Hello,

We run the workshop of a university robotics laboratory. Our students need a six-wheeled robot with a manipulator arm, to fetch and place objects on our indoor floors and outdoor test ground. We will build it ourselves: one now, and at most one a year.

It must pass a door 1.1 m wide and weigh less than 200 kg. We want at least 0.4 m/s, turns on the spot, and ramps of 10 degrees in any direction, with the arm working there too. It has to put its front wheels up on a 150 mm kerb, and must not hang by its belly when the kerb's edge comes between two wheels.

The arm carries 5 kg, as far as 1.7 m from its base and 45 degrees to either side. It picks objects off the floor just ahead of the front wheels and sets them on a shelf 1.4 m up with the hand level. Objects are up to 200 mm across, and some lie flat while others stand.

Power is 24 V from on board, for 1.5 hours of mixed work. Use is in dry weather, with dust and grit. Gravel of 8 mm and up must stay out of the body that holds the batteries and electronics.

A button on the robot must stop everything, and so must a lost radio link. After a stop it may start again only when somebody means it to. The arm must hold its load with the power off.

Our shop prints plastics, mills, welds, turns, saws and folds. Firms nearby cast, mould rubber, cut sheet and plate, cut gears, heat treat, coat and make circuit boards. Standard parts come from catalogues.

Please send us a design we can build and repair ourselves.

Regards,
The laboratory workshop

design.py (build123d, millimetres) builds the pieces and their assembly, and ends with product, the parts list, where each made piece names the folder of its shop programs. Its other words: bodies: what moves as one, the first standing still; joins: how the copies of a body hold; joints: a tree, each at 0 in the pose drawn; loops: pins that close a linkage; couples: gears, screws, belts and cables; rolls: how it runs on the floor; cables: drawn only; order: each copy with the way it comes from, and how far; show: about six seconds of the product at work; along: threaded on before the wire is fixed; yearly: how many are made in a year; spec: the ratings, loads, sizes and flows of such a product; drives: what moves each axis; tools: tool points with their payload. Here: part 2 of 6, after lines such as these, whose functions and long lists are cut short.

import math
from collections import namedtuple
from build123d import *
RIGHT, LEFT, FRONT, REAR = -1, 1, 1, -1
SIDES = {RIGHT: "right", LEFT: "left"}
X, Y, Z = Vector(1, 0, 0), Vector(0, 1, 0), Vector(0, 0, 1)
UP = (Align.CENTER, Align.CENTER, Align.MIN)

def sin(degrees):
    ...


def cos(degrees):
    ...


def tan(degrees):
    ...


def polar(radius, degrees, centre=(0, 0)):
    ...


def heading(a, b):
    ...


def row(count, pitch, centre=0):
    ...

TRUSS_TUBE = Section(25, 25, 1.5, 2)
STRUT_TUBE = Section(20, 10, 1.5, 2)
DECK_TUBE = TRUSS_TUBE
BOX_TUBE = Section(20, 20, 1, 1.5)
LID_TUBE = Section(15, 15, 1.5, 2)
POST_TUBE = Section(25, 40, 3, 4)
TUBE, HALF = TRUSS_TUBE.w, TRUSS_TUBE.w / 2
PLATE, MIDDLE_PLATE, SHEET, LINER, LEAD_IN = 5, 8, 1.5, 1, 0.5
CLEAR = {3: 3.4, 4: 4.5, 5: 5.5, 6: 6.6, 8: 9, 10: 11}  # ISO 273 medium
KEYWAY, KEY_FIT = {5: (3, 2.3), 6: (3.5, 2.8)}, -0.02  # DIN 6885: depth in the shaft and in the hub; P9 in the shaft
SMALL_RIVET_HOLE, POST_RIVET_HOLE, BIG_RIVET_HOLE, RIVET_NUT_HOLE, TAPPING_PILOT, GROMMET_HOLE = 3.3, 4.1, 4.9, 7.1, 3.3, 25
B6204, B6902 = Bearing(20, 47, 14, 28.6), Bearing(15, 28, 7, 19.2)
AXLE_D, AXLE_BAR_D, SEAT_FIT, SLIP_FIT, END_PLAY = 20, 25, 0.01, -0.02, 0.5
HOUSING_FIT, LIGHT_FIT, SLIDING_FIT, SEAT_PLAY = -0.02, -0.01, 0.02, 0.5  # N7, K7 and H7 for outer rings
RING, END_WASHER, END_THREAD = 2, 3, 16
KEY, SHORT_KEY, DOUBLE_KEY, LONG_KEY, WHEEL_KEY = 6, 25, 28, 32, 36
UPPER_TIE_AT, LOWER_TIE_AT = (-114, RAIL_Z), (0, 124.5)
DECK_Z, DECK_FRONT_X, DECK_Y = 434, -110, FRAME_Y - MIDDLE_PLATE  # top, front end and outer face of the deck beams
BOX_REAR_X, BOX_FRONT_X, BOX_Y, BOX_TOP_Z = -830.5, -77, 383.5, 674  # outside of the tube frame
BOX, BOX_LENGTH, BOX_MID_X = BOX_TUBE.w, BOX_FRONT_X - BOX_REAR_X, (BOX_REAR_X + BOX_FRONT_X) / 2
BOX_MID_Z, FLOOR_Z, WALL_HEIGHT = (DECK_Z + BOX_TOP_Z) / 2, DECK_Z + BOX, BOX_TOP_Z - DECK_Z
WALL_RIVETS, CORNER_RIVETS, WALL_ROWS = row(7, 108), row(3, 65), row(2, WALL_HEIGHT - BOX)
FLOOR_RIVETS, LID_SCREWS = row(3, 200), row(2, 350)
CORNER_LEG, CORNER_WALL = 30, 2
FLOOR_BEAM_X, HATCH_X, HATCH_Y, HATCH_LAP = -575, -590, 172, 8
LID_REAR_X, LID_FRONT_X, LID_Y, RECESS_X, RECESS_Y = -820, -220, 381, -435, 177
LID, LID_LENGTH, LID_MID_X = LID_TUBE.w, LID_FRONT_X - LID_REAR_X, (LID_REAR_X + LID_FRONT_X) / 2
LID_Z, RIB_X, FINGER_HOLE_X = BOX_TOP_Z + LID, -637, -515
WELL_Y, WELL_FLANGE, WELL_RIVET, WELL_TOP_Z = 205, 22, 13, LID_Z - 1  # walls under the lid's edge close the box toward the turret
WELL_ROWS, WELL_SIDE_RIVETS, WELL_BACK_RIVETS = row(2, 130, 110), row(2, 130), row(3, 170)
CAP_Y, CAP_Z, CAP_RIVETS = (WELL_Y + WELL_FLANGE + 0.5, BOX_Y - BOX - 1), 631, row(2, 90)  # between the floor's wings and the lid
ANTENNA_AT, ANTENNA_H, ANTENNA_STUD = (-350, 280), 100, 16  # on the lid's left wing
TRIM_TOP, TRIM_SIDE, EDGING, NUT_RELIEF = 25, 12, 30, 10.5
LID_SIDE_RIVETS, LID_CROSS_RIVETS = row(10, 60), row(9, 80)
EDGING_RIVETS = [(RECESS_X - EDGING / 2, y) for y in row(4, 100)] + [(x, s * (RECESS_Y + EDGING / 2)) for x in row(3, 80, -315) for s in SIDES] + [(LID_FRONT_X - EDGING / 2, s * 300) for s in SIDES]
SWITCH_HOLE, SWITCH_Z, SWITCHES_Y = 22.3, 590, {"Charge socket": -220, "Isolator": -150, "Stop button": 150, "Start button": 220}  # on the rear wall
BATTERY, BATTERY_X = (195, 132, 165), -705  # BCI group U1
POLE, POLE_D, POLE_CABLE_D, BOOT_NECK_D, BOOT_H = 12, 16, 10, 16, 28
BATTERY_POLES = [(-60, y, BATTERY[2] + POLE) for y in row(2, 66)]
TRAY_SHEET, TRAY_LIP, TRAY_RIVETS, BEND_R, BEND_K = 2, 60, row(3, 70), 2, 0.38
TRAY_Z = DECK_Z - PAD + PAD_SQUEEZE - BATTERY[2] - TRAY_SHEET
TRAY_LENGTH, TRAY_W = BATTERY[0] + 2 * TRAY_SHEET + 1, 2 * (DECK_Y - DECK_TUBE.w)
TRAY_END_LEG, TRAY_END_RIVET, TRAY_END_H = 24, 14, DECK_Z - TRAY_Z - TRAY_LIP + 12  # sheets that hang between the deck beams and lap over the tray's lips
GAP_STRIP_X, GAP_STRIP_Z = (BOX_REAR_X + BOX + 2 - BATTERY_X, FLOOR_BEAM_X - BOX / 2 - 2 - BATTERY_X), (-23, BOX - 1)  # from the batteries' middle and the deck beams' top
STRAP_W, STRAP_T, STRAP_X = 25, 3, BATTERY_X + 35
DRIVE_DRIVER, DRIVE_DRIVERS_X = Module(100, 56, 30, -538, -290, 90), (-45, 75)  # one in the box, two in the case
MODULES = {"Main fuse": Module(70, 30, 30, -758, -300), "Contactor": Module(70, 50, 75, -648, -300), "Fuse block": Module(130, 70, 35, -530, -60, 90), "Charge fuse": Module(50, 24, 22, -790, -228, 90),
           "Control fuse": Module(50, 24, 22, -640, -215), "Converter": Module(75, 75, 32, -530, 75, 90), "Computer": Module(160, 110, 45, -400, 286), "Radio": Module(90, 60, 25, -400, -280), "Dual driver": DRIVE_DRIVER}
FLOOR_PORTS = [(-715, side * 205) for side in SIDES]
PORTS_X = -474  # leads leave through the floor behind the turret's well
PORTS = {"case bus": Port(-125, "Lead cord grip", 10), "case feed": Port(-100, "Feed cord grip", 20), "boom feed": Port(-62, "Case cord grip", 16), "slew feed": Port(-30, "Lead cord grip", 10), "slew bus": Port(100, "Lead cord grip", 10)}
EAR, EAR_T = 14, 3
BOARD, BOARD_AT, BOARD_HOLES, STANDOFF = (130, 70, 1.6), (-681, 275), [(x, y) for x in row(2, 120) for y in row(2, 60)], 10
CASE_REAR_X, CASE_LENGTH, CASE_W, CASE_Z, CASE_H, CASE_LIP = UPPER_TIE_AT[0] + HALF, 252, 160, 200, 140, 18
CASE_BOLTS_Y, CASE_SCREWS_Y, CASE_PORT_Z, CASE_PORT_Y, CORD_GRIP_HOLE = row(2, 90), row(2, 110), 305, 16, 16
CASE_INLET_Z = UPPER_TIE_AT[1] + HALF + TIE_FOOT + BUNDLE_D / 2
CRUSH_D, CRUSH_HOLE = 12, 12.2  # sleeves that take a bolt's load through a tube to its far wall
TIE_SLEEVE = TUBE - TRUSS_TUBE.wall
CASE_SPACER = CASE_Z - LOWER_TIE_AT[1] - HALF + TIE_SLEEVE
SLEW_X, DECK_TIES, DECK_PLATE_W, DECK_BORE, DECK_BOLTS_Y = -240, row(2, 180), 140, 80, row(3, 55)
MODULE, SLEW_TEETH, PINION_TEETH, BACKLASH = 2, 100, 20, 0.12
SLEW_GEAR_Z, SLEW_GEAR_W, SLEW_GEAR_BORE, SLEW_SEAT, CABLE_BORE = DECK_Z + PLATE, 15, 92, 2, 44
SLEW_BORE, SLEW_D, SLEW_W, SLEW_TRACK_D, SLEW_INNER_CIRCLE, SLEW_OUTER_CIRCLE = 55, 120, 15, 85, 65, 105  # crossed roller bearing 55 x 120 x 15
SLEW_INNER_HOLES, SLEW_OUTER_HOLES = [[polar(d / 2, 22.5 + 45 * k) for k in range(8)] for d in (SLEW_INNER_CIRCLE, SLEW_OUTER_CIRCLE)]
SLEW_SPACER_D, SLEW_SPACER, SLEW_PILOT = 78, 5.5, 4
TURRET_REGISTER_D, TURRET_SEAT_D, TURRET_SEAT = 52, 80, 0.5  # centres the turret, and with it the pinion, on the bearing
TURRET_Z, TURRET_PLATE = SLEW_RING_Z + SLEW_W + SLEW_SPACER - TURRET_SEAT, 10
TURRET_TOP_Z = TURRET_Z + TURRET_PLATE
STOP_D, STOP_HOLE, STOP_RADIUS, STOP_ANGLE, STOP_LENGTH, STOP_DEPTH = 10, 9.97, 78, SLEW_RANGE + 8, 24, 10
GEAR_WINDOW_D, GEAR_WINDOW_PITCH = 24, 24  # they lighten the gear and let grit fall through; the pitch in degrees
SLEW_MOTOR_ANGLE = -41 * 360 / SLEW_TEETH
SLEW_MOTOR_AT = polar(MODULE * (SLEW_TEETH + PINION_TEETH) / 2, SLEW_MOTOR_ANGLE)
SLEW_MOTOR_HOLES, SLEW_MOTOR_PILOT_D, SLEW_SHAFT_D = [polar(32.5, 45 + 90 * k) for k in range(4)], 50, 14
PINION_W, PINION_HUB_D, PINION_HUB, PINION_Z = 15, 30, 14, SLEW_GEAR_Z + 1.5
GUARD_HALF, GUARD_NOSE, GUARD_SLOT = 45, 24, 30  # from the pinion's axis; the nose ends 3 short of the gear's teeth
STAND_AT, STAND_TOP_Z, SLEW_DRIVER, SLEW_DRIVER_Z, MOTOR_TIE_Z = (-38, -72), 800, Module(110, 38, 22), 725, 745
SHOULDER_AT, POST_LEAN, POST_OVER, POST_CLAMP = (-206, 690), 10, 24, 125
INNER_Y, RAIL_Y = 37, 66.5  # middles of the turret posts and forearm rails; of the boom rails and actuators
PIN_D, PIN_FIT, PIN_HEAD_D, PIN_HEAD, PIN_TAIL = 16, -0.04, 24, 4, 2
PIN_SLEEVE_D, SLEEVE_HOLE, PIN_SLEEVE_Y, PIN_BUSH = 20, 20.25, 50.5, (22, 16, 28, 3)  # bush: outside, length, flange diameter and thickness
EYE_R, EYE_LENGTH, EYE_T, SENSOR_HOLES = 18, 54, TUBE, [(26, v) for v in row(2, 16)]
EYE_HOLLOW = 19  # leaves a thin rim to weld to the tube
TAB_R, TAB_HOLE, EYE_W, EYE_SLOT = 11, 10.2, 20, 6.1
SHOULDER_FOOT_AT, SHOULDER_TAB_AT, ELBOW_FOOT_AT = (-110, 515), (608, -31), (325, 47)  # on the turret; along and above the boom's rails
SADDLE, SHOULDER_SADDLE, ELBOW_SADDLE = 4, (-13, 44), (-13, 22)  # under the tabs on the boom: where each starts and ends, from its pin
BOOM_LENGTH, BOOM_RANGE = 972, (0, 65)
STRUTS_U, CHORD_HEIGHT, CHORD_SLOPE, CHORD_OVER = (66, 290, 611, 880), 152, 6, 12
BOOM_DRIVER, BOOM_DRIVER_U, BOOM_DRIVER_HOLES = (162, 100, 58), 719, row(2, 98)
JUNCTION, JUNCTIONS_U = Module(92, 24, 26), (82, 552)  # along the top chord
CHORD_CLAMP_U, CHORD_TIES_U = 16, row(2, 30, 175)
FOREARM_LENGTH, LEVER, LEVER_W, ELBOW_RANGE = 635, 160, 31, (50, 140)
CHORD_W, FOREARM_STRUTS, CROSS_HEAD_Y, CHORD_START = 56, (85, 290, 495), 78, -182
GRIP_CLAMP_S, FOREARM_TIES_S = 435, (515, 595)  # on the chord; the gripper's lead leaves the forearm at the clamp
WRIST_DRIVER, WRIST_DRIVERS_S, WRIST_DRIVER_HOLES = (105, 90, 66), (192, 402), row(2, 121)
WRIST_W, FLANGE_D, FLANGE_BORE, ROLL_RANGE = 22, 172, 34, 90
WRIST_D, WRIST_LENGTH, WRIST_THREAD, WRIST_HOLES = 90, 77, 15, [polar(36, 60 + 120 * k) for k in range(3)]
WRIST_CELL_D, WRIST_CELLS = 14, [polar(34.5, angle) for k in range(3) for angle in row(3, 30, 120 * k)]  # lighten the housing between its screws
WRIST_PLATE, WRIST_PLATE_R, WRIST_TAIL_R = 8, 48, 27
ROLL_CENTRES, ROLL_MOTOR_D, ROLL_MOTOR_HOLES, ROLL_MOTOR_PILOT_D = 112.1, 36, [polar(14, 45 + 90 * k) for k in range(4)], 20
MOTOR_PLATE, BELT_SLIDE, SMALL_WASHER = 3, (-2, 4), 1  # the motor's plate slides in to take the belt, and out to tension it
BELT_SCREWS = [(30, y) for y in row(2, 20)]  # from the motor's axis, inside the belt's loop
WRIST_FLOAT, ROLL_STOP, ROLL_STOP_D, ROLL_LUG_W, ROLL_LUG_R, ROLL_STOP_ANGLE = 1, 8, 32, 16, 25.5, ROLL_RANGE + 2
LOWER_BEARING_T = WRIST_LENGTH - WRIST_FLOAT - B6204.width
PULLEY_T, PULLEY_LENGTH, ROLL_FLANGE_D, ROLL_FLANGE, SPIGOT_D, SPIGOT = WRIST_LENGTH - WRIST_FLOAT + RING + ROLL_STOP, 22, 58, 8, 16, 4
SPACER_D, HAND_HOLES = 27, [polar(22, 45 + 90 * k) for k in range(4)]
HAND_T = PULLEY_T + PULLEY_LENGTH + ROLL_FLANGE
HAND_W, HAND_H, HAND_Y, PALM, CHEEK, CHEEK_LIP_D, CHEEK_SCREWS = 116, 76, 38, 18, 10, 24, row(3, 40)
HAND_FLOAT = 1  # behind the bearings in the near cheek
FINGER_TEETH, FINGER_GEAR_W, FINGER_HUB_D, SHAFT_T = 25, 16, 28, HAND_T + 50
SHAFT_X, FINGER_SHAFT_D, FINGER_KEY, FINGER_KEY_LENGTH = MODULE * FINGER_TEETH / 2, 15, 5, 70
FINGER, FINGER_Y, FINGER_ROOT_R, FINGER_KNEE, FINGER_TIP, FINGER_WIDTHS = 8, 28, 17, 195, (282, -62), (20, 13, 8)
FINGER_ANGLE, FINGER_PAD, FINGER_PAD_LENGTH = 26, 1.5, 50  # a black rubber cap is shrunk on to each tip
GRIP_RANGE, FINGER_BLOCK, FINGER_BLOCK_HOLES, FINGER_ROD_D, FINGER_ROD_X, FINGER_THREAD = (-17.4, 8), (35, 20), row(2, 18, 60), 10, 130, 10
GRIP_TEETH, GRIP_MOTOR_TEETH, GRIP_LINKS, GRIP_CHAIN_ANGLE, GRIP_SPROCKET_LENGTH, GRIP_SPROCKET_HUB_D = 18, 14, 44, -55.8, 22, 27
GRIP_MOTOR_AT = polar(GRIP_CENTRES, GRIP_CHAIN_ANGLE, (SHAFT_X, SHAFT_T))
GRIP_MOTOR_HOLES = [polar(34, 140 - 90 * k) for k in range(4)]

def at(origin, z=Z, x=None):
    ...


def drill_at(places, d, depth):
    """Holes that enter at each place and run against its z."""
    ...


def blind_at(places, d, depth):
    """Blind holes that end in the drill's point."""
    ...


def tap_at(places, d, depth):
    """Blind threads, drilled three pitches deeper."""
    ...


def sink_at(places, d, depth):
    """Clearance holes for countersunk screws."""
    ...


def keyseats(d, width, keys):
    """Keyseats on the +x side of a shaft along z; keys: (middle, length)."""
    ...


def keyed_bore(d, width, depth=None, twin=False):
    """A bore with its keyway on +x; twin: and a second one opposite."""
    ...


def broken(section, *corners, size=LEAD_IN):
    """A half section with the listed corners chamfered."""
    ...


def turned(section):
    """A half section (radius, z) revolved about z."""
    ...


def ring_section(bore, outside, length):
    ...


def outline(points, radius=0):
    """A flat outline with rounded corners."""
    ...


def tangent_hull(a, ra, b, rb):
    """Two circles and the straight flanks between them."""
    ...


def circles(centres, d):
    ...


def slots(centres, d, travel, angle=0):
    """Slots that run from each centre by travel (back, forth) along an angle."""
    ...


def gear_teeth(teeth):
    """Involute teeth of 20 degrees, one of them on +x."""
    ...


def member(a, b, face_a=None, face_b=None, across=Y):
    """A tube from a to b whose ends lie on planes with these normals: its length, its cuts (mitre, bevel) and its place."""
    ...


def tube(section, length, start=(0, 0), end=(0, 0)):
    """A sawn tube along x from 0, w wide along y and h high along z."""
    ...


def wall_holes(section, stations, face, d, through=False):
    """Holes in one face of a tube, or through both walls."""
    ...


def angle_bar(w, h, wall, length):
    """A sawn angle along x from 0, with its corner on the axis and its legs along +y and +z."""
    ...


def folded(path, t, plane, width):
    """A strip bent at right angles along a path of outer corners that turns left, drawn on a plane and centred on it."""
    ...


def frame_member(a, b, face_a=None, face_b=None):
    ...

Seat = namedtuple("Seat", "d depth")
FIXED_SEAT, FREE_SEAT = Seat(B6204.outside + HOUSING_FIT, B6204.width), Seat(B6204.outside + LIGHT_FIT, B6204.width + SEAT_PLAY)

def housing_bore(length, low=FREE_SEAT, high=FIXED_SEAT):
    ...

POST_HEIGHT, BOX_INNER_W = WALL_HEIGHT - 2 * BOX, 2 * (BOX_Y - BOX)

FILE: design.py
def box_rail(top_holes, d):
    with BuildPart() as rail:
        add(tube(BOX_TUBE, BOX_LENGTH))
        add(wall_holes(BOX_TUBE, [BOX_LENGTH / 2 + x for x in WALL_RIVETS], Y, BIG_RIVET_HOLE), mode=Mode.SUBTRACT)
        add(wall_holes(BOX_TUBE, [BOX_LENGTH / 2 + x for x in top_holes], Z, d), mode=Mode.SUBTRACT)
    return rail.part


def make_lower_box_rail():
    return box_rail(FLOOR_RIVETS, BIG_RIVET_HOLE)


def make_upper_box_rail():
    return box_rail(LID_SCREWS, RIVET_NUT_HOLE)


def make_box_beam():
    with BuildPart() as beam:
        add(tube(BOX_TUBE, BOX_INNER_W))
        add(wall_holes(BOX_TUBE, [BOX_INNER_W / 2 + y for y in WALL_RIVETS], Y, BIG_RIVET_HOLE), mode=Mode.SUBTRACT)
    return beam.part


def box_post(*faces):
    with BuildPart() as post:
        add(tube(BOX_TUBE, POST_HEIGHT))
        for face in faces:
            add(wall_holes(BOX_TUBE, [POST_HEIGHT / 2 + z for z in CORNER_RIVETS], face, SMALL_RIVET_HOLE), mode=Mode.SUBTRACT)
    return post.part


def make_box_post():
    return box_post(Y)


def make_corner_post():
    return box_post(Y, Z)


def wall(length, extra=()):
    with BuildPart() as part:
        with BuildSketch():
            Rectangle(length, WALL_HEIGHT)
            add(circles([(x, z) for x in WALL_RIVETS for z in WALL_ROWS], BIG_RIVET_HOLE), mode=Mode.SUBTRACT)
            add(circles([(x, z) for x in row(2, length - BOX) for z in CORNER_RIVETS], SMALL_RIVET_HOLE), mode=Mode.SUBTRACT)
            if extra:
                add(circles(extra, SWITCH_HOLE), mode=Mode.SUBTRACT)
        extrude(amount=SHEET)
    return part.part


def make_side_wall():
    return wall(BOX_LENGTH)


def make_rear_wall():
    return wall(2 * BOX_Y, [(-y, SWITCH_Z - BOX_MID_Z) for y in SWITCHES_Y.values()])


def corner_angle(holes):
    """holes: each leg's outer face, and how far its rivets stand from the corner."""
    with BuildPart() as part:
        add(angle_bar(CORNER_LEG, CORNER_LEG, CORNER_WALL, WALL_HEIGHT))
        for face, offset in holes:
            add(drill_at([at(X * (WALL_HEIGHT / 2 + z) + offset, face) for z in CORNER_RIVETS], SMALL_RIVET_HOLE, CORNER_WALL), mode=Mode.SUBTRACT)
    return part.part


def make_rear_angle():
    inset = CORNER_WALL + SHEET + BOX / 2
    return corner_angle([(-Y, Z * inset), (-Z, Y * inset)])


def make_front_angle():
    return corner_angle([(-Y, Z * (CORNER_WALL + BOX / 2))])


def ear_holes(module):
    return [polar(x, module.turn, (module.x, module.y)) for x in row(2, module.length + EAR)]


FLOOR_HOLES = [(BOX_MID_X + x, side * (BOX_Y - BOX / 2)) for x in FLOOR_RIVETS for side in SIDES] + [(FLOOR_BEAM_X, y) for y in WALL_RIVETS[::2]]
FLOOR_Y, FLOOR_TOP_Z, WING_X = BOX_Y - 1, FLOOR_Z + SHEET, LID_FRONT_X - SHEET
WELL_H, WELL_LENGTH, WELL_MID_X = WELL_TOP_Z - FLOOR_TOP_Z, WING_X - RECESS_X, (WING_X + RECESS_X) / 2
WELL_HOLES = [(WELL_MID_X + x, side * (WELL_Y + WELL_RIVET)) for x in WELL_SIDE_RIVETS for side in SIDES] + [(RECESS_X - WELL_RIVET, y) for y in WELL_BACK_RIVETS]
WELL_SEAMS = [(side * (WELL_Y + WELL_RIVET), FLOOR_TOP_Z + z) for z in WELL_ROWS for side in SIDES]
CAP_W, CAP_MID_Y, CAP_RIVET = CAP_Y[1] - CAP_Y[0], sum(CAP_Y) / 2, 11
WING_HOLES = WELL_SEAMS + [(side * CAP_MID_Y + y, CAP_Z + CAP_RIVET) for y in CAP_RIVETS for side in SIDES]
HATCH_REAR_X = BOX_REAR_X + BOX + 0.5
HATCH_SCREWS = [(x, side * (HATCH_Y + HATCH_LAP)) for x in (HATCH_REAR_X + 30, HATCH_X - 20) for side in SIDES]
POLES_AT = [(BATTERY_X + x, middle + y) for middle in row(2, BATTERY[1]) for x, y, _ in BATTERY_POLES]


def make_floor():
    """Its two wings fold up and close the front of the box."""
    rear, front, top = BOX_REAR_X + BOX + 1, LID_FRONT_X, POST_HEIGHT - 1
    with BuildPart() as floor:
        add(folded([(rear, 0), (front, 0), (front, top)], SHEET, Plane.XZ, 2 * FLOOR_Y))
        with BuildSketch():
            add(outline([(RECESS_X, -WELL_Y), (0, -WELL_Y), (0, WELL_Y), (RECESS_X, WELL_Y)], 8))
            add(outline([(2 * rear, -HATCH_Y), (HATCH_X, -HATCH_Y), (HATCH_X, HATCH_Y), (2 * rear, HATCH_Y)], 8))
            add(circles(FLOOR_HOLES, BIG_RIVET_HOLE))
            add(circles(FLOOR_PORTS, GROMMET_HOLE))
            add([circles([(PORTS_X, port.y)], port.hole) for port in PORTS.values()])
            add(circles(WELL_HOLES, SMALL_RIVET_HOLE))
            add(circles(HATCH_SCREWS, TAPPING_PILOT))
            add(circles([hole for module in MODULES.values() for hole in ear_holes(module)], CLEAR[4]))
            add(circles([(BOARD_AT[0] + x, BOARD_AT[1] + y) for x, y in BOARD_HOLES], CLEAR[3]))
        extrude(amount=top, mode=Mode.SUBTRACT)
        add(drill_at([at((front, side * (BOX_Y - BOX / 2), POST_HEIGHT / 2 + z), X) for z in CORNER_RIVETS for side in SIDES], SMALL_RIVET_HOLE, SHEET), mode=Mode.SUBTRACT)
        add(drill_at([at((front, y, z - FLOOR_Z), X) for y, z in WING_HOLES], SMALL_RIVET_HOLE, SHEET), mode=Mode.SUBTRACT)
    return floor.part


def make_well_side():
    """Drawn on its back, with y up from the floor; it fits either side."""
    half, gap = WELL_LENGTH / 2, BEND_R + LINER + 2
    with BuildPart() as side:
        add(folded([(-half, WELL_FLANGE), (-half, 0), (half, 0), (half, WELL_FLANGE)], LINER, Plane.XZ.offset(-(WELL_H + gap) / 2), WELL_H - gap))
        add(folded([(0, WELL_FLANGE), (0, 0), (WELL_H, 0)], LINER, Plane.YZ, WELL_LENGTH - 2 * gap))
        holes = [at((end * half, y, WELL_RIVET), X * end) for end in (FRONT, REAR) for y in WELL_ROWS] + [at((x, 0, WELL_RIVET), -Y) for x in WELL_SIDE_RIVETS]
        add(drill_at(holes, SMALL_RIVET_HOLE, LINER), mode=Mode.SUBTRACT)
    return side.part


def make_well_back():
    """Drawn on its back, with y up from the floor."""
    with BuildPart() as back:
        add(folded([(0, WELL_FLANGE), (0, 0), (WELL_H, 0)], LINER, Plane.YZ, 2 * (WELL_Y + WELL_FLANGE)))
        holes = [Pos(y, z - FLOOR_TOP_Z, LINER) for y, z in WELL_SEAMS] + [at((x, 0, WELL_RIVET), -Y) for x in WELL_BACK_RIVETS]
        add(drill_at(holes, SMALL_RIVET_HOLE, LINER), mode=Mode.SUBTRACT)
    return back.part


def make_wing_cap():
    with BuildPart() as cap:
        with BuildSketch():
            RectangleRounded(CAP_W, WELL_TOP_Z - CAP_Z, 2, align=(Align.CENTER, Align.MIN))
            add(circles([(x, CAP_RIVET) for x in CAP_RIVETS], SMALL_RIVET_HOLE), mode=Mode.SUBTRACT)
        extrude(amount=LINER)
    return cap.part


def make_hatch_cover():
    """An insulating sheet that shuts the box off from the batteries and the ground; the necks of the poles' boots fill its four large holes."""
    front, half = HATCH_X + HATCH_LAP, HATCH_Y + 2 * HATCH_LAP
    with BuildPart() as cover:
        with BuildSketch():
            add(outline([(HATCH_REAR_X, -half), (front, -half), (front, half), (HATCH_REAR_X, half)], 4))
            add(circles(POLES_AT, BOOT_NECK_D + 0.5), mode=Mode.SUBTRACT)
            add(circles(HATCH_SCREWS, CLEAR[4]), mode=Mode.SUBTRACT)
        extrude(amount=SHEET)
    return cover.part


LID_TUBE_Y, LID_REAR_TUBE_X = LID_Y - LID / 2, LID_REAR_X + LID / 2
LID_SCREWS_X = [BOX_MID_X + x for x in LID_SCREWS]


def make_lid():
    with BuildPart() as lid:
        with BuildSketch():
            with Locations((LID_MID_X, 0)):
                Rectangle(LID_LENGTH, 2 * LID_Y)
            add(outline([(RECESS_X, -RECESS_Y), (0, -RECESS_Y), (0, RECESS_Y), (RECESS_X, RECESS_Y)], 2), mode=Mode.SUBTRACT)
            rivets = [(LID_MID_X + x, side * LID_TUBE_Y) for x in LID_SIDE_RIVETS for side in SIDES] + [(x, y) for x in (LID_REAR_TUBE_X, RIB_X) for y in LID_CROSS_RIVETS]
            add(circles(rivets + EDGING_RIVETS, SMALL_RIVET_HOLE), mode=Mode.SUBTRACT)
            add(circles([(x, side * LID_TUBE_Y) for x in LID_SCREWS_X for side in SIDES], CLEAR[5]), mode=Mode.SUBTRACT)
            add(circles([(FINGER_HOLE_X, 0)], GROMMET_HOLE), mode=Mode.SUBTRACT)
            add(circles([ANTENNA_AT], CLEAR[10]), mode=Mode.SUBTRACT)
        extrude(amount=SHEET)
    return lid.part


def make_lid_edging():
    end = LID_Y + SHEET - TRIM_TOP - 0.5
    half = [(RECESS_X, RECESS_Y), (LID_FRONT_X, RECESS_Y), (LID_FRONT_X, end), (LID_FRONT_X - EDGING, end), (LID_FRONT_X - EDGING, RECESS_Y + EDGING), (RECESS_X - EDGING, RECESS_Y + EDGING)]
    with BuildPart() as edging:
        with BuildSketch():
            add(outline(half + [(x, -y) for x, y in half[::-1]], 2))
            add(circles(EDGING_RIVETS, SMALL_RIVET_HOLE), mode=Mode.SUBTRACT)
        extrude(amount=SHEET)
    return edging.part


def make_lid_side_tube():
    with BuildPart() as part:
        add(tube(LID_TUBE, LID_LENGTH))
        add(wall_holes(LID_TUBE, [LID_LENGTH / 2 + x for x in LID_SIDE_RIVETS], Z, SMALL_RIVET_HOLE), mode=Mode.SUBTRACT)
        add(wall_holes(LID_TUBE, [x - LID_REAR_X for x in LID_SCREWS_X], Z, CLEAR[5]), mode=Mode.SUBTRACT)
        add(wall_holes(LID_TUBE, [x - LID_REAR_X for x in LID_SCREWS_X], -Z, NUT_RELIEF), mode=Mode.SUBTRACT)  # over the rivet nut's head
    return part.part


def make_lid_cross_tube():
    with BuildPart() as part:
        add(tube(LID_TUBE, 2 * (LID_Y - LID)))
        add(wall_holes(LID_TUBE, [LID_Y - LID + y for y in LID_CROSS_RIVETS], Z, SMALL_RIVET_HOLE), mode=Mode.SUBTRACT)
    return part.part


def trim(length, rivets, screws=()):
    with BuildPart() as part:
        add(angle_bar(TRIM_TOP, TRIM_SIDE, SHEET, length))
        for stations, d in ((rivets, SMALL_RIVET_HOLE), (screws, CLEAR[5])):
            if stations:
                add(drill_at([at((length / 2 + x, SHEET + LID / 2, 0), -Z) for x in stations], d, SHEET), mode=Mode.SUBTRACT)
    return part.part


def make_left_trim():
    return trim(LID_LENGTH, LID_SIDE_RIVETS, [x - LID_MID_X for x in LID_SCREWS_X])


def make_right_trim():
    return trim(LID_LENGTH, LID_SIDE_RIVETS, [LID_MID_X - x for x in LID_SCREWS_X])


REAR_TRIM_LENGTH = 2 * (LID_Y + SHEET - TRIM_TOP)


def make_rear_trim():
    return trim(REAR_TRIM_LENGTH, LID_CROSS_RIVETS)


def make_battery_tray():
    length, width, tall, corner = TRAY_LENGTH / 2, TRAY_W / 2, DECK_Z - TRAY_Z - 2, BEND_R + TRAY_SHEET + 1
    with BuildPart() as tray:
        add(folded([(-width, tall), (-width, 0), (width, 0), (width, tall)], TRAY_SHEET, Plane.YZ, TRAY_LENGTH - 2 * corner - 4))
        add(folded([(-length, TRAY_LIP), (-length, 0), (length, 0), (length, TRAY_LIP)], TRAY_SHEET, Plane.XZ, TRAY_W - 2 * corner - 4))
        add(drill_at([at((x, side * width, DECK_Z - DECK_TUBE.h / 2 - TRAY_Z), Y * side) for x in TRAY_RIVETS for side in SIDES], BIG_RIVET_HOLE, TRAY_SHEET), mode=Mode.SUBTRACT)
    return tray.part


def make_tray_end():
    """Drawn on its back, with y down from the deck beams' top; it fits either end, and its top flange reaches under the box's beam."""
    half, gap = TRAY_W / 2, BEND_R + TRAY_SHEET + 2
    with BuildPart() as sheet:
        add(folded([(-half, TRAY_END_LEG), (-half, 0), (half, 0), (half, TRAY_END_LEG)], TRAY_SHEET, Plane.XZ.offset(-(TRAY_END_H + gap) / 2), TRAY_END_H - gap))
        add(folded([(0, TRAY_END_LEG), (0, 0), (TRAY_END_H, 0)], TRAY_SHEET, Plane.YZ, TRAY_W - 2 * gap))
        add(drill_at([at((side * half, DECK_TUBE.h / 2, TRAY_END_RIVET), X * side) for side in SIDES], BIG_RIVET_HOLE, TRAY_SHEET), mode=Mode.SUBTRACT)
    return sheet.part


def make_gap_strip():
    """Closes the gap between a deck beam and the hatch cover, but for a vent at the top."""
    (rear, front), (low, high) = GAP_STRIP_X, GAP_STRIP_Z
    with BuildPart() as strip:
        with BuildSketch():
            add(outline([(rear, low), (front, low), (front, high), (rear, high)], 2))
            add(circles([(x, -DECK_TUBE.h / 2) for x in TRAY_RIVETS], BIG_RIVET_HOLE), mode=Mode.SUBTRACT)
        extrude(amount=TRAY_SHEET)
    return strip.part


def make_battery_strap():
    """Its ends stay 1 clear of the gap strips."""
    with BuildPart() as strap:
        with BuildSketch():
            RectangleRounded(STRAP_W, 2 * (DECK_Y - 1), 4)
            add(circles([(0, side * (DECK_Y - DECK_TUBE.w / 2)) for side in SIDES], CLEAR[6]), mode=Mode.SUBTRACT)
        extrude(amount=STRAP_T)
    return strap.part


CASE_FRONT_X = CASE_REAR_X + CASE_LENGTH
CASE_SCREWS = [(x, y) for x in (CASE_REAR_X + CASE_LIP - 6, CASE_FRONT_X - CASE_LIP + 6) for y in CASE_SCREWS_Y]
DRIVER_HOLES = [(x, y) for x in DRIVE_DRIVERS_X for y in row(2, DRIVE_DRIVER.length + EAR)]


def make_driver_case():
    top, a, b = CASE_H - SHEET, CASE_REAR_X, CASE_FRONT_X
    with BuildPart() as case:
        add(folded([(a + CASE_LIP, top), (a, top), (a, 0), (b, 0), (b, top), (b - CASE_LIP, top)], SHEET, Plane.XZ, CASE_W - 2 * (SHEET + BEND_R)))
        add(drill_at([Pos(x, y, SHEET) for x, y in DRIVER_HOLES], CLEAR[4], SHEET), mode=Mode.SUBTRACT)
        add(drill_at([Pos(LOWER_TIE_AT[0], y, SHEET) for y in CASE_BOLTS_Y] + [at((a, y, UPPER_TIE_AT[1] - CASE_Z), -X) for y in CASE_BOLTS_Y], CLEAR[6], SHEET), mode=Mode.SUBTRACT)
        add(drill_at([Pos(x, y, top) for x, y in CASE_SCREWS], TAPPING_PILOT, SHEET), mode=Mode.SUBTRACT)
        add(drill_at([at((a, 0, CASE_INLET_Z - CASE_Z), -X)], GROMMET_HOLE, SHEET), mode=Mode.SUBTRACT)
        add(drill_at([at((b, side * CASE_PORT_Y, CASE_PORT_Z - CASE_Z), X) for side in SIDES], CORD_GRIP_HOLE, SHEET), mode=Mode.SUBTRACT)
    return case.part


def make_case_cover():
    """Drawn on its back: z runs down from the top."""
    with BuildPart() as cover:
        add(folded([(-CASE_W / 2, CASE_H), (-CASE_W / 2, 0), (CASE_W / 2, 0), (CASE_W / 2, CASE_H)], SHEET, Plane.YZ.offset(CASE_REAR_X + CASE_LENGTH / 2), CASE_LENGTH))
        add(drill_at([Pos(x, y, SHEET) for x, y in CASE_SCREWS], CLEAR[4], SHEET), mode=Mode.SUBTRACT)
    return cover.part


def make_case_spacer():
    return turned(ring_section(CLEAR[6], CRUSH_D, CASE_SPACER))


def make_tie_sleeve():
    return turned(ring_section(CLEAR[6], CRUSH_D, TIE_SLEEVE))


def make_stop_board():
    with BuildPart() as board:
        with BuildSketch():
            Rectangle(*BOARD[:2])
            add(circles(BOARD_HOLES, 3.2), mode=Mode.SUBTRACT)
        extrude(amount=BOARD[2])
    return board.part


# ================================================================ Turret
STOP_HOLES = [polar(STOP_RADIUS, side * STOP_ANGLE) for side in SIDES]
GEAR_WINDOWS = [polar(STOP_RADIUS, angle) for angle in row(3, GEAR_WINDOW_PITCH) + row(9, GEAR_WINDOW_PITCH, 180)]


def slew_gear_section():
    tip, floor = MODULE * (SLEW_TEETH + 2) / 2, SLEW_GEAR_W - SLEW_SEAT
    return [(SLEW_GEAR_BORE / 2, 0), (tip, 0), (tip, SLEW_GEAR_W), (SLEW_D / 2, SLEW_GEAR_W), (SLEW_D / 2, floor), (SLEW_GEAR_BORE / 2, floor)]


def make_slew_gear():
    with BuildPart() as gear:
        with BuildSketch():
            add(gear_teeth(SLEW_TEETH))
            Circle(SLEW_GEAR_BORE / 2, mode=Mode.SUBTRACT)
            add(circles(SLEW_OUTER_HOLES, CLEAR[5]), mode=Mode.SUBTRACT)
            add(circles(STOP_HOLES, STOP_HOLE), mode=Mode.SUBTRACT)
            add(circles(GEAR_WINDOWS, GEAR_WINDOW_D), mode=Mode.SUBTRACT)
        extrude(amount=SLEW_GEAR_W)
        add(drill_at([Pos(0, 0, SLEW_GEAR_W)], SLEW_D, SLEW_SEAT), mode=Mode.SUBTRACT)  # centres the bearing
    return gear.part


def pinion_section():
    tip, bore, top = MODULE * (PINION_TEETH + 2) / 2, SLEW_SHAFT_D / 2, PINION_W + PINION_HUB
    return broken([(bore, 0), (tip, 0), (tip, PINION_W), (PINION_HUB_D / 2, PINION_W), (PINION_HUB_D / 2, top), (bore, top)], 0, 4, 5)


def keyed_gear(section, teeth, start, width, bore, screw_z, hub_d, turn=0):
    """A turned blank with a keyway on +x and a set screw opposite; a tooth stands at the angle turn."""
    with BuildPart() as gear:
        add(turned(section))
        with BuildSketch(Plane.XY.offset(start)):
            Circle(MODULE * (teeth + 4) / 2)
            add(gear_teeth(teeth), rotation=turn, mode=Mode.SUBTRACT)
        extrude(amount=width, mode=Mode.SUBTRACT)
        with BuildSketch():
            add(keyed_bore(bore, 5))
        extrude(amount=max(z for _, z in section), mode=Mode.SUBTRACT)
        add(drill_at([at((-hub_d / 2, 0, screw_z), -X)], 5, hub_d / 2), mode=Mode.SUBTRACT)  # tapped M5
    return gear.part


def make_slew_pinion():
    return keyed_gear(pinion_section(), PINION_TEETH, 0, PINION_W, SLEW_SHAFT_D, PINION_W + PINION_HUB / 2, PINION_HUB_D)


def make_pinion_guard():
    """Keeps fingers out of the mesh; drawn on its back, with x away from the slew's axis."""
    tall, gap = TURRET_Z - PINION_Z, BEND_R + SHEET + 2
    length = GUARD_NOSE + GUARD_HALF - gap
    with BuildPart() as guard:
        add(folded([(-GUARD_HALF, tall), (-GUARD_HALF, 0), (GUARD_HALF, 0), (GUARD_HALF, tall)], SHEET, Plane.YZ.offset(length / 2 - GUARD_NOSE), length))
        add(folded([(0, 0), (GUARD_HALF, 0), (GUARD_HALF, tall)], SHEET, Plane.XZ, 2 * (GUARD_HALF - gap)))
        with BuildSketch():
            SlotCenterPoint((-GUARD_NOSE, 0), (0, 0), GUARD_SLOT)
            add(circles([tuple(Vector(x, -y).rotate(Axis.Z, SLEW_MOTOR_ANGLE))[:2] for x, y in SLEW_MOTOR_HOLES[1:]], CLEAR[6]))
        extrude(amount=SHEET, mode=Mode.SUBTRACT)
    return guard.part

def slew_spacer_section():
    """One spigot enters the bearing's inner ring, the other the turret's plate."""
    pilot, spigot, top = (SLEW_BORE + SLIP_FIT) / 2, (TURRET_REGISTER_D + SLIP_FIT) / 2, SLEW_SPACER + SLEW_PILOT
    return broken([(CABLE_BORE / 2, -SLEW_PILOT), (pilot, -SLEW_PILOT), (pilot, 0), (SLEW_SPACER_D / 2, 0), (SLEW_SPACER_D / 2, SLEW_SPACER), (spigot, SLEW_SPACER), (spigot, top), (CABLE_BORE / 2, top)], 0, 1, 4, 6, 7)


def make_slew_spacer():
    with BuildPart() as spacer:
        add(turned(slew_spacer_section()))
        add(drill_at([Pos(x, y, SLEW_SPACER) for x, y in SLEW_INNER_HOLES], CLEAR[5], SLEW_SPACER), mode=Mode.SUBTRACT)
    return spacer.part


def make_turret_plate():
    nose = SHOULDER_FOOT_AT[0] - SLEW_X + 17
    with BuildPart() as plate:
        with BuildSketch():
            add(outline([(nose, -80), (nose, 80), (70, 80), (-20, 46), (-48, 16), (-110, -30), (-90, -100), (-24, -90), (20, -56), (70, -80)], 8))
            add(circles([SLEW_MOTOR_AT], 92))
            Circle(TURRET_REGISTER_D / 2, mode=Mode.SUBTRACT)
            add(outline([(98, -48), (134, -48), (134, 48), (98, 48)], 8), mode=Mode.SUBTRACT)
            add(circles(SLEW_INNER_HOLES, CLEAR[5]), mode=Mode.SUBTRACT)
            add(circles([(STOP_RADIUS, 0)], STOP_HOLE), mode=Mode.SUBTRACT)
            with Locations(SLEW_MOTOR_AT):
                Circle((SLEW_MOTOR_PILOT_D + SLIDING_FIT) / 2, mode=Mode.SUBTRACT)
                with Locations(*SLEW_MOTOR_HOLES):
                    Circle(CLEAR[6] / 2, mode=Mode.SUBTRACT)
        extrude(amount=TURRET_PLATE)
        Cylinder(TURRET_SEAT_D / 2, TURRET_SEAT, align=UP, mode=Mode.SUBTRACT)
    return plate.part


POST_RISE = (SHOULDER_AT[1] - TURRET_TOP_Z) / cos(POST_LEAN)
TURRET_POST = frame_member(polar(-POST_RISE, 90 + POST_LEAN, SHOULDER_AT), polar(POST_OVER, 90 + POST_LEAN, SHOULDER_AT), face_a=Z)


def make_turret_post():
    with BuildPart() as post:
        add(tube(POST_TUBE, *TURRET_POST[:3]))
        add(wall_holes(POST_TUBE, [POST_RISE], Y, SLEEVE_HOLE, through=True), mode=Mode.SUBTRACT)
        add(wall_holes(POST_TUBE, [POST_CLAMP], Z, POST_RIVET_HOLE), mode=Mode.SUBTRACT)  # for a cable's clamp
    return post.part


def make_driver_stand():
    with BuildPart() as stand:
        add(tube(TRUSS_TUBE, STAND_TOP_Z - TURRET_TOP_Z))
        add(wall_holes(TRUSS_TUBE, row(2, SLEW_DRIVER.length + EAR, SLEW_DRIVER_Z - TURRET_TOP_Z), Z, TAPPING_PILOT), mode=Mode.SUBTRACT)
    return stand.part


def tab(height, flare):
    """A lug for an actuator's slotted eye: its hole at the origin, its foot height below, spreading to +x."""
    with BuildPart() as part:
        with BuildSketch():
            Circle(TAB_R)
            add(outline([(-TAB_R, 0), (-TAB_R, -height), (flare, -height), (flare, 3 - height), polar(TAB_R, 45 if flare > TAB_R else 0)]))
            Circle(TAB_HOLE / 2, mode=Mode.SUBTRACT)
        extrude(amount=PLATE)
    return part.part


def make_turret_tab():
    return tab(SHOULDER_FOOT_AT[1] - TURRET_TOP_Z, 34)


def pin_sleeve_section():
    return broken([(PIN_D / 2, -PIN_SLEEVE_Y), (PIN_SLEEVE_D / 2, -PIN_SLEEVE_Y), (PIN_SLEEVE_D / 2, PIN_SLEEVE_Y), (PIN_D / 2, PIN_SLEEVE_Y)], 0, 3, size=0.3)


def make_pin_sleeve():
    with BuildPart() as sleeve:
        add(turned(pin_sleeve_section()))
        add(drill_at([at(X * PIN_SLEEVE_D / 2, X)], CLEAR[5], PIN_SLEEVE_D), mode=Mode.SUBTRACT)
    return sleeve.part


PIN_Y, MAGNET = RAIL_Y + EYE_T / 2, (6, 3)


def joint_pin_section():
    r, head, tail = (PIN_D + PIN_FIT) / 2, PIN_Y + 0.6, -PIN_Y - PIN_TAIL
    return broken([(0, tail), (r, tail), (r, head), (PIN_HEAD_D / 2, head), (PIN_HEAD_D / 2, head + PIN_HEAD), (0, head + PIN_HEAD)], 1, 4, size=1)


def make_joint_pin():
    with BuildPart() as pin:
        add(turned(joint_pin_section()))
        add(drill_at([at(X * PIN_D / 2, X)], CLEAR[5], PIN_D), mode=Mode.SUBTRACT)
        add(drill_at([at(-Z * (PIN_Y + PIN_TAIL), -Z)], MAGNET[0] + 0.1, MAGNET[1]), mode=Mode.SUBTRACT)  # for the encoder's magnet, so the pin is of a steel that is not magnetic
    return pin.part


# ================================================================ Boom, with x along its rails
def chord_point(u, below=0):
    return u, CHORD_HEIGHT - (u - STRUTS_U[0]) * tan(CHORD_SLOPE) - below / cos(CHORD_SLOPE)


CHORD_UNDERSIDE = Vector(sin(CHORD_SLOPE), 0, cos(CHORD_SLOPE))
BOOM_CHORD = frame_member(chord_point(STRUTS_U[0] - CHORD_OVER), chord_point(STRUTS_U[-1] + CHORD_OVER))
BOOM_RAIL_LENGTH = BOOM_LENGTH - 2 * EYE_LENGTH


def boom_strut(k, side):
    u, top = chord_point(STRUTS_U[k], HALF)
    lean = math.atan2(RAIL_Y - 8, top - HALF)
    return member((u, side * RAIL_Y, HALF), (u, side * (STRUT_TUBE.h / 2 / math.cos(lean) + 0.8), top), Z, CHORD_UNDERSIDE, X)


def make_boom_rail():
    with BuildPart() as rail:
        add(tube(TRUSS_TUBE, BOOM_RAIL_LENGTH))
        add(wall_holes(TRUSS_TUBE, [BOOM_DRIVER_U + u - EYE_LENGTH for u in BOOM_DRIVER_HOLES], -Z, TAPPING_PILOT), mode=Mode.SUBTRACT)
    return rail.part


def make_boom_chord():
    with BuildPart() as chord:
        add(tube(TRUSS_TUBE, BOOM_CHORD.length))
        for u, face in zip(JUNCTIONS_U, (Z, -Y)):
            add(wall_holes(TRUSS_TUBE, row(2, JUNCTION.length + EAR, u), face, TAPPING_PILOT), mode=Mode.SUBTRACT)
        add(wall_holes(TRUSS_TUBE, [CHORD_CLAMP_U], Z, TAPPING_PILOT), mode=Mode.SUBTRACT)
    return chord.part


def make_boom_rung():
    return tube(STRUT_TUBE, 2 * RAIL_Y - TUBE)


def make_right_root_strut():
    return tube(STRUT_TUBE, *boom_strut(0, RIGHT)[:3])


def make_left_root_strut():
    return tube(STRUT_TUBE, *boom_strut(0, LEFT)[:3])


def make_right_second_strut():
    return tube(STRUT_TUBE, *boom_strut(1, RIGHT)[:3])


def make_left_second_strut():
    return tube(STRUT_TUBE, *boom_strut(1, LEFT)[:3])


def make_right_third_strut():
    return tube(STRUT_TUBE, *boom_strut(2, RIGHT)[:3])


def make_left_third_strut():
    return tube(STRUT_TUBE, *boom_strut(2, LEFT)[:3])


def make_right_tip_strut():
    return tube(STRUT_TUBE, *boom_strut(3, RIGHT)[:3])


def make_left_tip_strut():
    return tube(STRUT_TUBE, *boom_strut(3, LEFT)[:3])


def make_boom_eye():
    with BuildPart() as eye:
        with BuildSketch():
            Circle(EYE_R)
            add(outline([(0, -EYE_R), (EYE_LENGTH - 3, -EYE_R), (EYE_LENGTH, 3 - EYE_R), (EYE_LENGTH, EYE_R - 3), (EYE_LENGTH - 3, EYE_R), (0, EYE_R)]))
            Circle(PIN_BUSH[0] / 2, mode=Mode.SUBTRACT)
        extrude(amount=EYE_T)
        add(tap_at([Pos(u, v, EYE_T) for u, v in SENSOR_HOLES], 4, 8), mode=Mode.SUBTRACT)
        add(blind_at([at((EYE_LENGTH, 0, EYE_T / 2), X)], EYE_HOLLOW, EYE_HOLLOW), mode=Mode.SUBTRACT)
    return eye.part


def make_shoulder_tab():
    return tab(-SHOULDER_TAB_AT[1] - HALF - SADDLE, 42)


def make_elbow_tab():
    return tab(ELBOW_FOOT_AT[1] - HALF - SADDLE, 21)


def saddle(start, end):
    """Welded along both corners of the rail, it takes a tab's load past the thin face into the side walls."""
    with BuildPart() as part:
        with BuildSketch():
            with Locations(((start + end) / 2, 0)):
                RectangleRounded(end - start, TUBE - 2, 2)
        extrude(amount=SADDLE)
    return part.part


def make_shoulder_saddle():
    return saddle(*SHOULDER_SADDLE)


def make_elbow_saddle():
    return saddle(*ELBOW_SADDLE)


# ================================================================ Forearm, with x along its rails and z to its front
FOREARM_END, RAIL_START = FOREARM_LENGTH - PLATE, HALF - LEVER


def forearm_strut(s, side):
    return member((s, side * (INNER_Y + 3), HALF), (s, side * HALF, CHORD_W), Z, Y, X * side)


def make_forearm_rail():
    with BuildPart() as rail:
        add(tube(TRUSS_TUBE, FOREARM_END - RAIL_START))
        add(wall_holes(TRUSS_TUBE, [-RAIL_START], Y, SLEEVE_HOLE, through=True), mode=Mode.SUBTRACT)
        add(wall_holes(TRUSS_TUBE, [s + hole - RAIL_START for s in WRIST_DRIVERS_S for hole in WRIST_DRIVER_HOLES], -Z, TAPPING_PILOT), mode=Mode.SUBTRACT)
    return rail.part


def make_forearm_chord():
    with BuildPart() as chord:
        add(tube(TRUSS_TUBE, FOREARM_END - CHORD_START))
        add(wall_holes(TRUSS_TUBE, [GRIP_CLAMP_S - CHORD_START], Z, TAPPING_PILOT), mode=Mode.SUBTRACT)
    return chord.part


def make_forearm_strut():
    return tube(STRUT_TUBE, *forearm_strut(0, LEFT)[:3])


def make_forearm_rung():
    return tube(STRUT_TUBE, 2 * INNER_Y - TUBE)


def make_cross_head():
    return tube(TRUSS_TUBE, 2 * CROSS_HEAD_Y)


def make_head_stub():
    return tube(TRUSS_TUBE, CHORD_W - TUBE)


def make_lever_tab():
    return tab(LEVER_W - HALF, TAB_R - 0.5)


def make_wrist_flange():
    with BuildPart() as flange:
        with BuildSketch():
            Circle(FLANGE_D / 2)
            Circle(FLANGE_BORE / 2, mode=Mode.SUBTRACT)
            add(circles(WRIST_HOLES, CLEAR[6]), mode=Mode.SUBTRACT)
        extrude(amount=PLATE)
    return flange.part


# ================================================================ Wrist and gripper
def wrist_housing_section():
    """The upper bearing is fixed and the lower one floats."""
    bore = housing_bore(WRIST_LENGTH, FIXED_SEAT, Seat(B6204.outside + SLIDING_FIT, B6204.width + 2 * WRIST_FLOAT))
    return broken([(WRIST_D / 2, 0), (WRIST_D / 2, WRIST_LENGTH), *bore], 0, 1, 2, 7)


def make_wrist_housing():
    with BuildPart() as housing:
        add(turned(wrist_housing_section()))
        add(tap_at([place for x, y in WRIST_HOLES for place in (at((x, y, 0), -Z), Pos(x, y, WRIST_LENGTH))], 6, WRIST_THREAD), mode=Mode.SUBTRACT)
        add(drill_at([Pos(x, y, WRIST_LENGTH) for x, y in WRIST_CELLS], WRIST_CELL_D, WRIST_LENGTH), mode=Mode.SUBTRACT)
    return housing.part


def make_wrist_plate():
    """The ends of the sector in its bore are the roll's hard stops."""
    r = ROLL_LUG_R + 1
    with BuildSketch() as sector:
        Circle(r)
        corner = (-ROLL_LUG_W / 2 / sin(ROLL_STOP_ANGLE), 0)
        add(outline([corner, polar(2 * r, ROLL_STOP_ANGLE, corner), (-2 * r, 2 * r), (-2 * r, -2 * r), polar(2 * r, -ROLL_STOP_ANGLE, corner)]), mode=Mode.SUBTRACT)
        Circle(FLANGE_BORE / 2)
    with BuildPart() as plate:
        with BuildSketch():
            add(tangent_hull((0, 0), WRIST_PLATE_R, (-ROLL_CENTRES, 0), WRIST_TAIL_R))
            add(sector.sketch, mode=Mode.SUBTRACT)
            with Locations((-ROLL_CENTRES, 0)):
                add(slots([(0, 0)], ROLL_MOTOR_D + 1, BELT_SLIDE), mode=Mode.SUBTRACT)
                add(circles(BELT_SCREWS, 5), mode=Mode.SUBTRACT)  # tapped M5
        extrude(amount=WRIST_PLATE)
        add(sink_at([Pos(x, y, WRIST_PLATE) for x, y in WRIST_HOLES], 6, WRIST_PLATE), mode=Mode.SUBTRACT)
    return plate.part


def make_roll_motor_plate():
    """Its origin is the motor's axis."""
    r, end = WRIST_TAIL_R - 4, BELT_SCREWS[0][0] + 9
    with BuildPart() as plate:
        with BuildSketch():
            add(outline([(0, -r), (end, 4 - r), (end, r - 4), (0, r)]))
            Circle(r)
            Circle(ROLL_MOTOR_PILOT_D / 2 + 0.1, mode=Mode.SUBTRACT)
            add(circles(ROLL_MOTOR_HOLES, CLEAR[3]), mode=Mode.SUBTRACT)
            add(slots(BELT_SCREWS, CLEAR[5], BELT_SLIDE, 180), mode=Mode.SUBTRACT)
        extrude(amount=MOTOR_PLATE)
    return plate.part


ROLL_KEY = (PULLEY_T - ROLL_STOP + 1 + SHORT_KEY / 2, SHORT_KEY)  # drives the stop and the pulley


def roll_shaft_section():
    r, flange, spigot = (AXLE_D + SEAT_FIT) / 2, HAND_T - ROLL_FLANGE, (SPIGOT_D + SLIP_FIT) / 2
    slip = (AXLE_D + SLIP_FIT) / 2
    return broken([(0, END_PLAY), (r, END_PLAY), (r, WRIST_LENGTH), (slip, WRIST_LENGTH), (slip, flange), (ROLL_FLANGE_D / 2, flange), (ROLL_FLANGE_D / 2, HAND_T), (spigot, HAND_T),
                   (spigot, HAND_T + SPIGOT), (0, HAND_T + SPIGOT)], 1, 5, 6, 8)


def make_roll_shaft():
    with BuildPart() as shaft:
        add(turned(roll_shaft_section()))
        add(keyseats(AXLE_D, KEY, [ROLL_KEY]), mode=Mode.SUBTRACT)
        add(tap_at([at(Z * END_PLAY, -Z)], 8, END_THREAD), mode=Mode.SUBTRACT)
        add(drill_at([Pos(x, y, HAND_T) for x, y in HAND_HOLES], 5, ROLL_FLANGE), mode=Mode.SUBTRACT)  # tapped M5
    return shaft.part


def bearing_spacer_section():
    return ring_section(AXLE_D + 0.2, SPACER_D, LOWER_BEARING_T - B6204.width)


def make_bearing_spacer():
    return turned(bearing_spacer_section())


def make_pulley_spacer():
    """Keyed to the roll shaft; its lug meets the stops in the wrist plate."""
    with BuildPart() as spacer:
        with BuildSketch():
            Rectangle(2 * ROLL_LUG_R, ROLL_LUG_W, align=(Align.MIN, Align.CENTER))
            Circle(ROLL_LUG_R, mode=Mode.INTERSECT)
            Circle(ROLL_STOP_D / 2)
            add(keyed_bore(AXLE_D + 0.2, KEY + 0.2, KEYWAY[KEY][1]), mode=Mode.SUBTRACT)
        extrude(amount=ROLL_STOP)
    return spacer.part


def make_palm():
    with BuildPart() as palm:
        Box(HAND_W, 2 * HAND_Y, PALM, align=UP)
        add(drill_at([Pos(0, 0, PALM)], SPIGOT_D, PALM), mode=Mode.SUBTRACT)
        add(drill_at([Pos(x, y, PALM) for x, y in HAND_HOLES], CLEAR[5], PALM), mode=Mode.SUBTRACT)
        add(tap_at([at((x, side * HAND_Y, PALM / 2), Y * side) for x in CHEEK_SCREWS for side in SIDES], 5, 12), mode=Mode.SUBTRACT)
    return palm.part


FINGER_SHAFTS = [(end * SHAFT_X, SHAFT_T) for end in (FRONT, REAR)]
CHEEK_HOLES = [(x, HAND_T + PALM / 2) for x in CHEEK_SCREWS]


def motor_holes(count):
    return [(GRIP_MOTOR_AT[0] + x, GRIP_MOTOR_AT[1] + t) for x, t in GRIP_MOTOR_HOLES[:count]]


# The far bearings locate the finger shafts. The near ones slide in deeper seats, which take up what the fingers' plate and coat add to the stack.
FAR_SEAT, NEAR_SEAT = Seat(B6902.outside + HOUSING_FIT, B6902.width), Seat(B6902.outside + SLIDING_FIT, B6902.width + HAND_FLOAT)


def cheek(stay, screws, seat, seats_z, heads_z):
    """A side of the hand, with x to the front and y toward the fingers; its stay holds the motor."""
    with BuildPart() as part:
        with BuildSketch() as sketch:
            with Locations((0, HAND_T + HAND_H / 2)):
                RectangleRounded(HAND_W, HAND_H, 3)
                with Locations((-HAND_W / 2, HAND_H / 2)):
                    Rectangle(44, 44, mode=Mode.SUBTRACT)
                with Locations((22 - HAND_W / 2, HAND_H / 2 - 22)):
                    Circle(22)
            add(stay)
            add(circles(FINGER_SHAFTS, CHEEK_LIP_D), mode=Mode.SUBTRACT)
        extrude(amount=CHEEK)
        add(drill_at([at((x, t, seats_z), Z if seats_z else -Z) for x, t in FINGER_SHAFTS], *seat), mode=Mode.SUBTRACT)
        add(sink_at([at((x, t, heads_z), Z if heads_z else -Z) for x, t in CHEEK_HOLES + screws], 5, CHEEK), mode=Mode.SUBTRACT)
    return part.part


STAY_FOOT = (HAND_W / 2 - 7, HAND_T + 8)


def make_near_cheek():
    return cheek(tangent_hull(STAY_FOOT, 5, motor_holes(1)[0], 9), motor_holes(1), NEAR_SEAT, CHEEK, 0)


def make_far_cheek():
    with BuildSketch() as stay:
        add(tangent_hull((HAND_W / 2 - 16, HAND_T + 18), 14, GRIP_MOTOR_AT, 43))
        add(circles([GRIP_MOTOR_AT], FINGER_SHAFT_D + 5), mode=Mode.SUBTRACT)
    return cheek(stay.sketch, motor_holes(4), FAR_SEAT, 0, CHEEK)


def finger_gear_section():
    tip, hub, bore, a, b = MODULE * (FINGER_TEETH + 2) / 2, FINGER_HUB_D / 2, FINGER_SHAFT_D / 2, FINGER_Y - FINGER_GEAR_W / 2, FINGER_Y + FINGER_GEAR_W / 2
    return broken([(bore, 0), (hub, 0), (hub, a), (tip, a), (tip, b), (hub, b), (hub, 2 * FINGER_Y), (bore, 2 * FINGER_Y)], 0, 1, 6, 7)


def finger_gear(turn):
    return keyed_gear(finger_gear_section(), FINGER_TEETH, FINGER_Y - FINGER_GEAR_W / 2, FINGER_GEAR_W, FINGER_SHAFT_D, FINGER_Y / 3, FINGER_HUB_D, turn)


HALF_TOOTH = 180 / FINGER_TEETH


def make_finger_gear():
    return finger_gear(0)


def make_rear_finger_gear():
    """A gap lies over its keyway where the front gear has a tooth, so that the fingers close on the roll's axis."""
    return finger_gear(HALF_TOOTH)


GRIP_SPROCKET_Y = HAND_Y + CHEEK + 1
GRIP_SPROCKET_KEY = (GRIP_SPROCKET_Y + GRIP_SPROCKET_LENGTH / 2 - 0.5, 20)
IDLE_SHAFT_END, DRIVEN_SHAFT_END = HAND_Y + CHEEK - 1, GRIP_SPROCKET_Y + GRIP_SPROCKET_LENGTH


def finger_shaft_section(end):
    r = (FINGER_SHAFT_D + SEAT_FIT) / 2
    return broken([(0, -IDLE_SHAFT_END), (r, -IDLE_SHAFT_END), (r, end), (0, end)], 1, 2, size=1)


def finger_shaft(end, keys):
    with BuildPart() as shaft:
        add(turned(finger_shaft_section(end)))
        add(keyseats(FINGER_SHAFT_D, FINGER_KEY, keys), mode=Mode.SUBTRACT)
    return shaft.part


FINGER_KEYSEAT = (0, FINGER_KEY_LENGTH + FINGER_KEY)  # takes a key with square ends


def make_idle_finger_shaft():
    return finger_shaft(IDLE_SHAFT_END, [FINGER_KEYSEAT])


def make_driven_finger_shaft():
    return finger_shaft(DRIVEN_SHAFT_END, [FINGER_KEYSEAT, GRIP_SPROCKET_KEY])


def make_finger():
    root, knee, tip = [w / 2 for w in FINGER_WIDTHS]
    with BuildPart() as finger:
        with BuildSketch():
            Circle(FINGER_ROOT_R)
            add(tangent_hull((0, 0), root + 1, (FINGER_KNEE, 0), knee))
            add(tangent_hull((FINGER_KNEE, 0), knee, FINGER_TIP, tip))
            add(keyed_bore(FINGER_SHAFT_D, FINGER_KEY), mode=Mode.SUBTRACT)
            add(circles([(x, 0) for x in (*FINGER_BLOCK_HOLES, FINGER_ROD_X)], CLEAR[4]), mode=Mode.SUBTRACT)
        extrude(amount=FINGER)
    return finger.part


FINGER_TIP_ANGLE = heading((FINGER_KNEE, 0), FINGER_TIP)


def make_finger_pad():
    """As shrunk on to its finger, and drawn in its place there."""
    _, knee, tip = [w / 2 for w in FINGER_WIDTHS]
    mouth = polar(tip + FINGER_PAD - FINGER_PAD_LENGTH, FINGER_TIP_ANGLE, FINGER_TIP)
    with BuildPart() as pad:
        with BuildSketch(Plane.XY.offset(-FINGER_PAD)):
            add(tangent_hull((FINGER_KNEE, 0), knee + FINGER_PAD, FINGER_TIP, tip + FINGER_PAD))
        extrude(amount=FINGER + 2 * FINGER_PAD)
        fillet(pad.edges().filter_by(Plane.XY), FINGER_PAD)
        with BuildSketch():
            add(tangent_hull((FINGER_KNEE, 0), knee, FINGER_TIP, tip))
        extrude(amount=FINGER, mode=Mode.SUBTRACT)
        split(bisect_by=Plane(origin=mouth, z_dir=polar(1, FINGER_TIP_ANGLE)), keep=Keep.TOP)
    return pad.part


def make_finger_block():
    with BuildPart() as block:
        Box(*FINGER_BLOCK, 2 * FINGER_Y, align=UP)
        pitch = FINGER_BLOCK_HOLES[1] - FINGER_BLOCK_HOLES[0]
        add(tap_at([place for x in row(2, pitch) for place in (at((x, 0, 0), -Z), Pos(x, 0, 2 * FINGER_Y))], 4, FINGER_THREAD), mode=Mode.SUBTRACT)
    return block.part


def finger_rod_section():
    return broken([(0, 0), (FINGER_ROD_D / 2, 0), (FINGER_ROD_D / 2, 2 * FINGER_Y), (0, 2 * FINGER_Y)], 1, 2)


def make_finger_rod():
    with BuildPart() as rod:
        add(turned(finger_rod_section()))
        add(tap_at([at((0, 0, 0), -Z), Pos(0, 0, 2 * FINGER_Y)], 4, FINGER_THREAD), mode=Mode.SUBTRACT)
    return rod.part
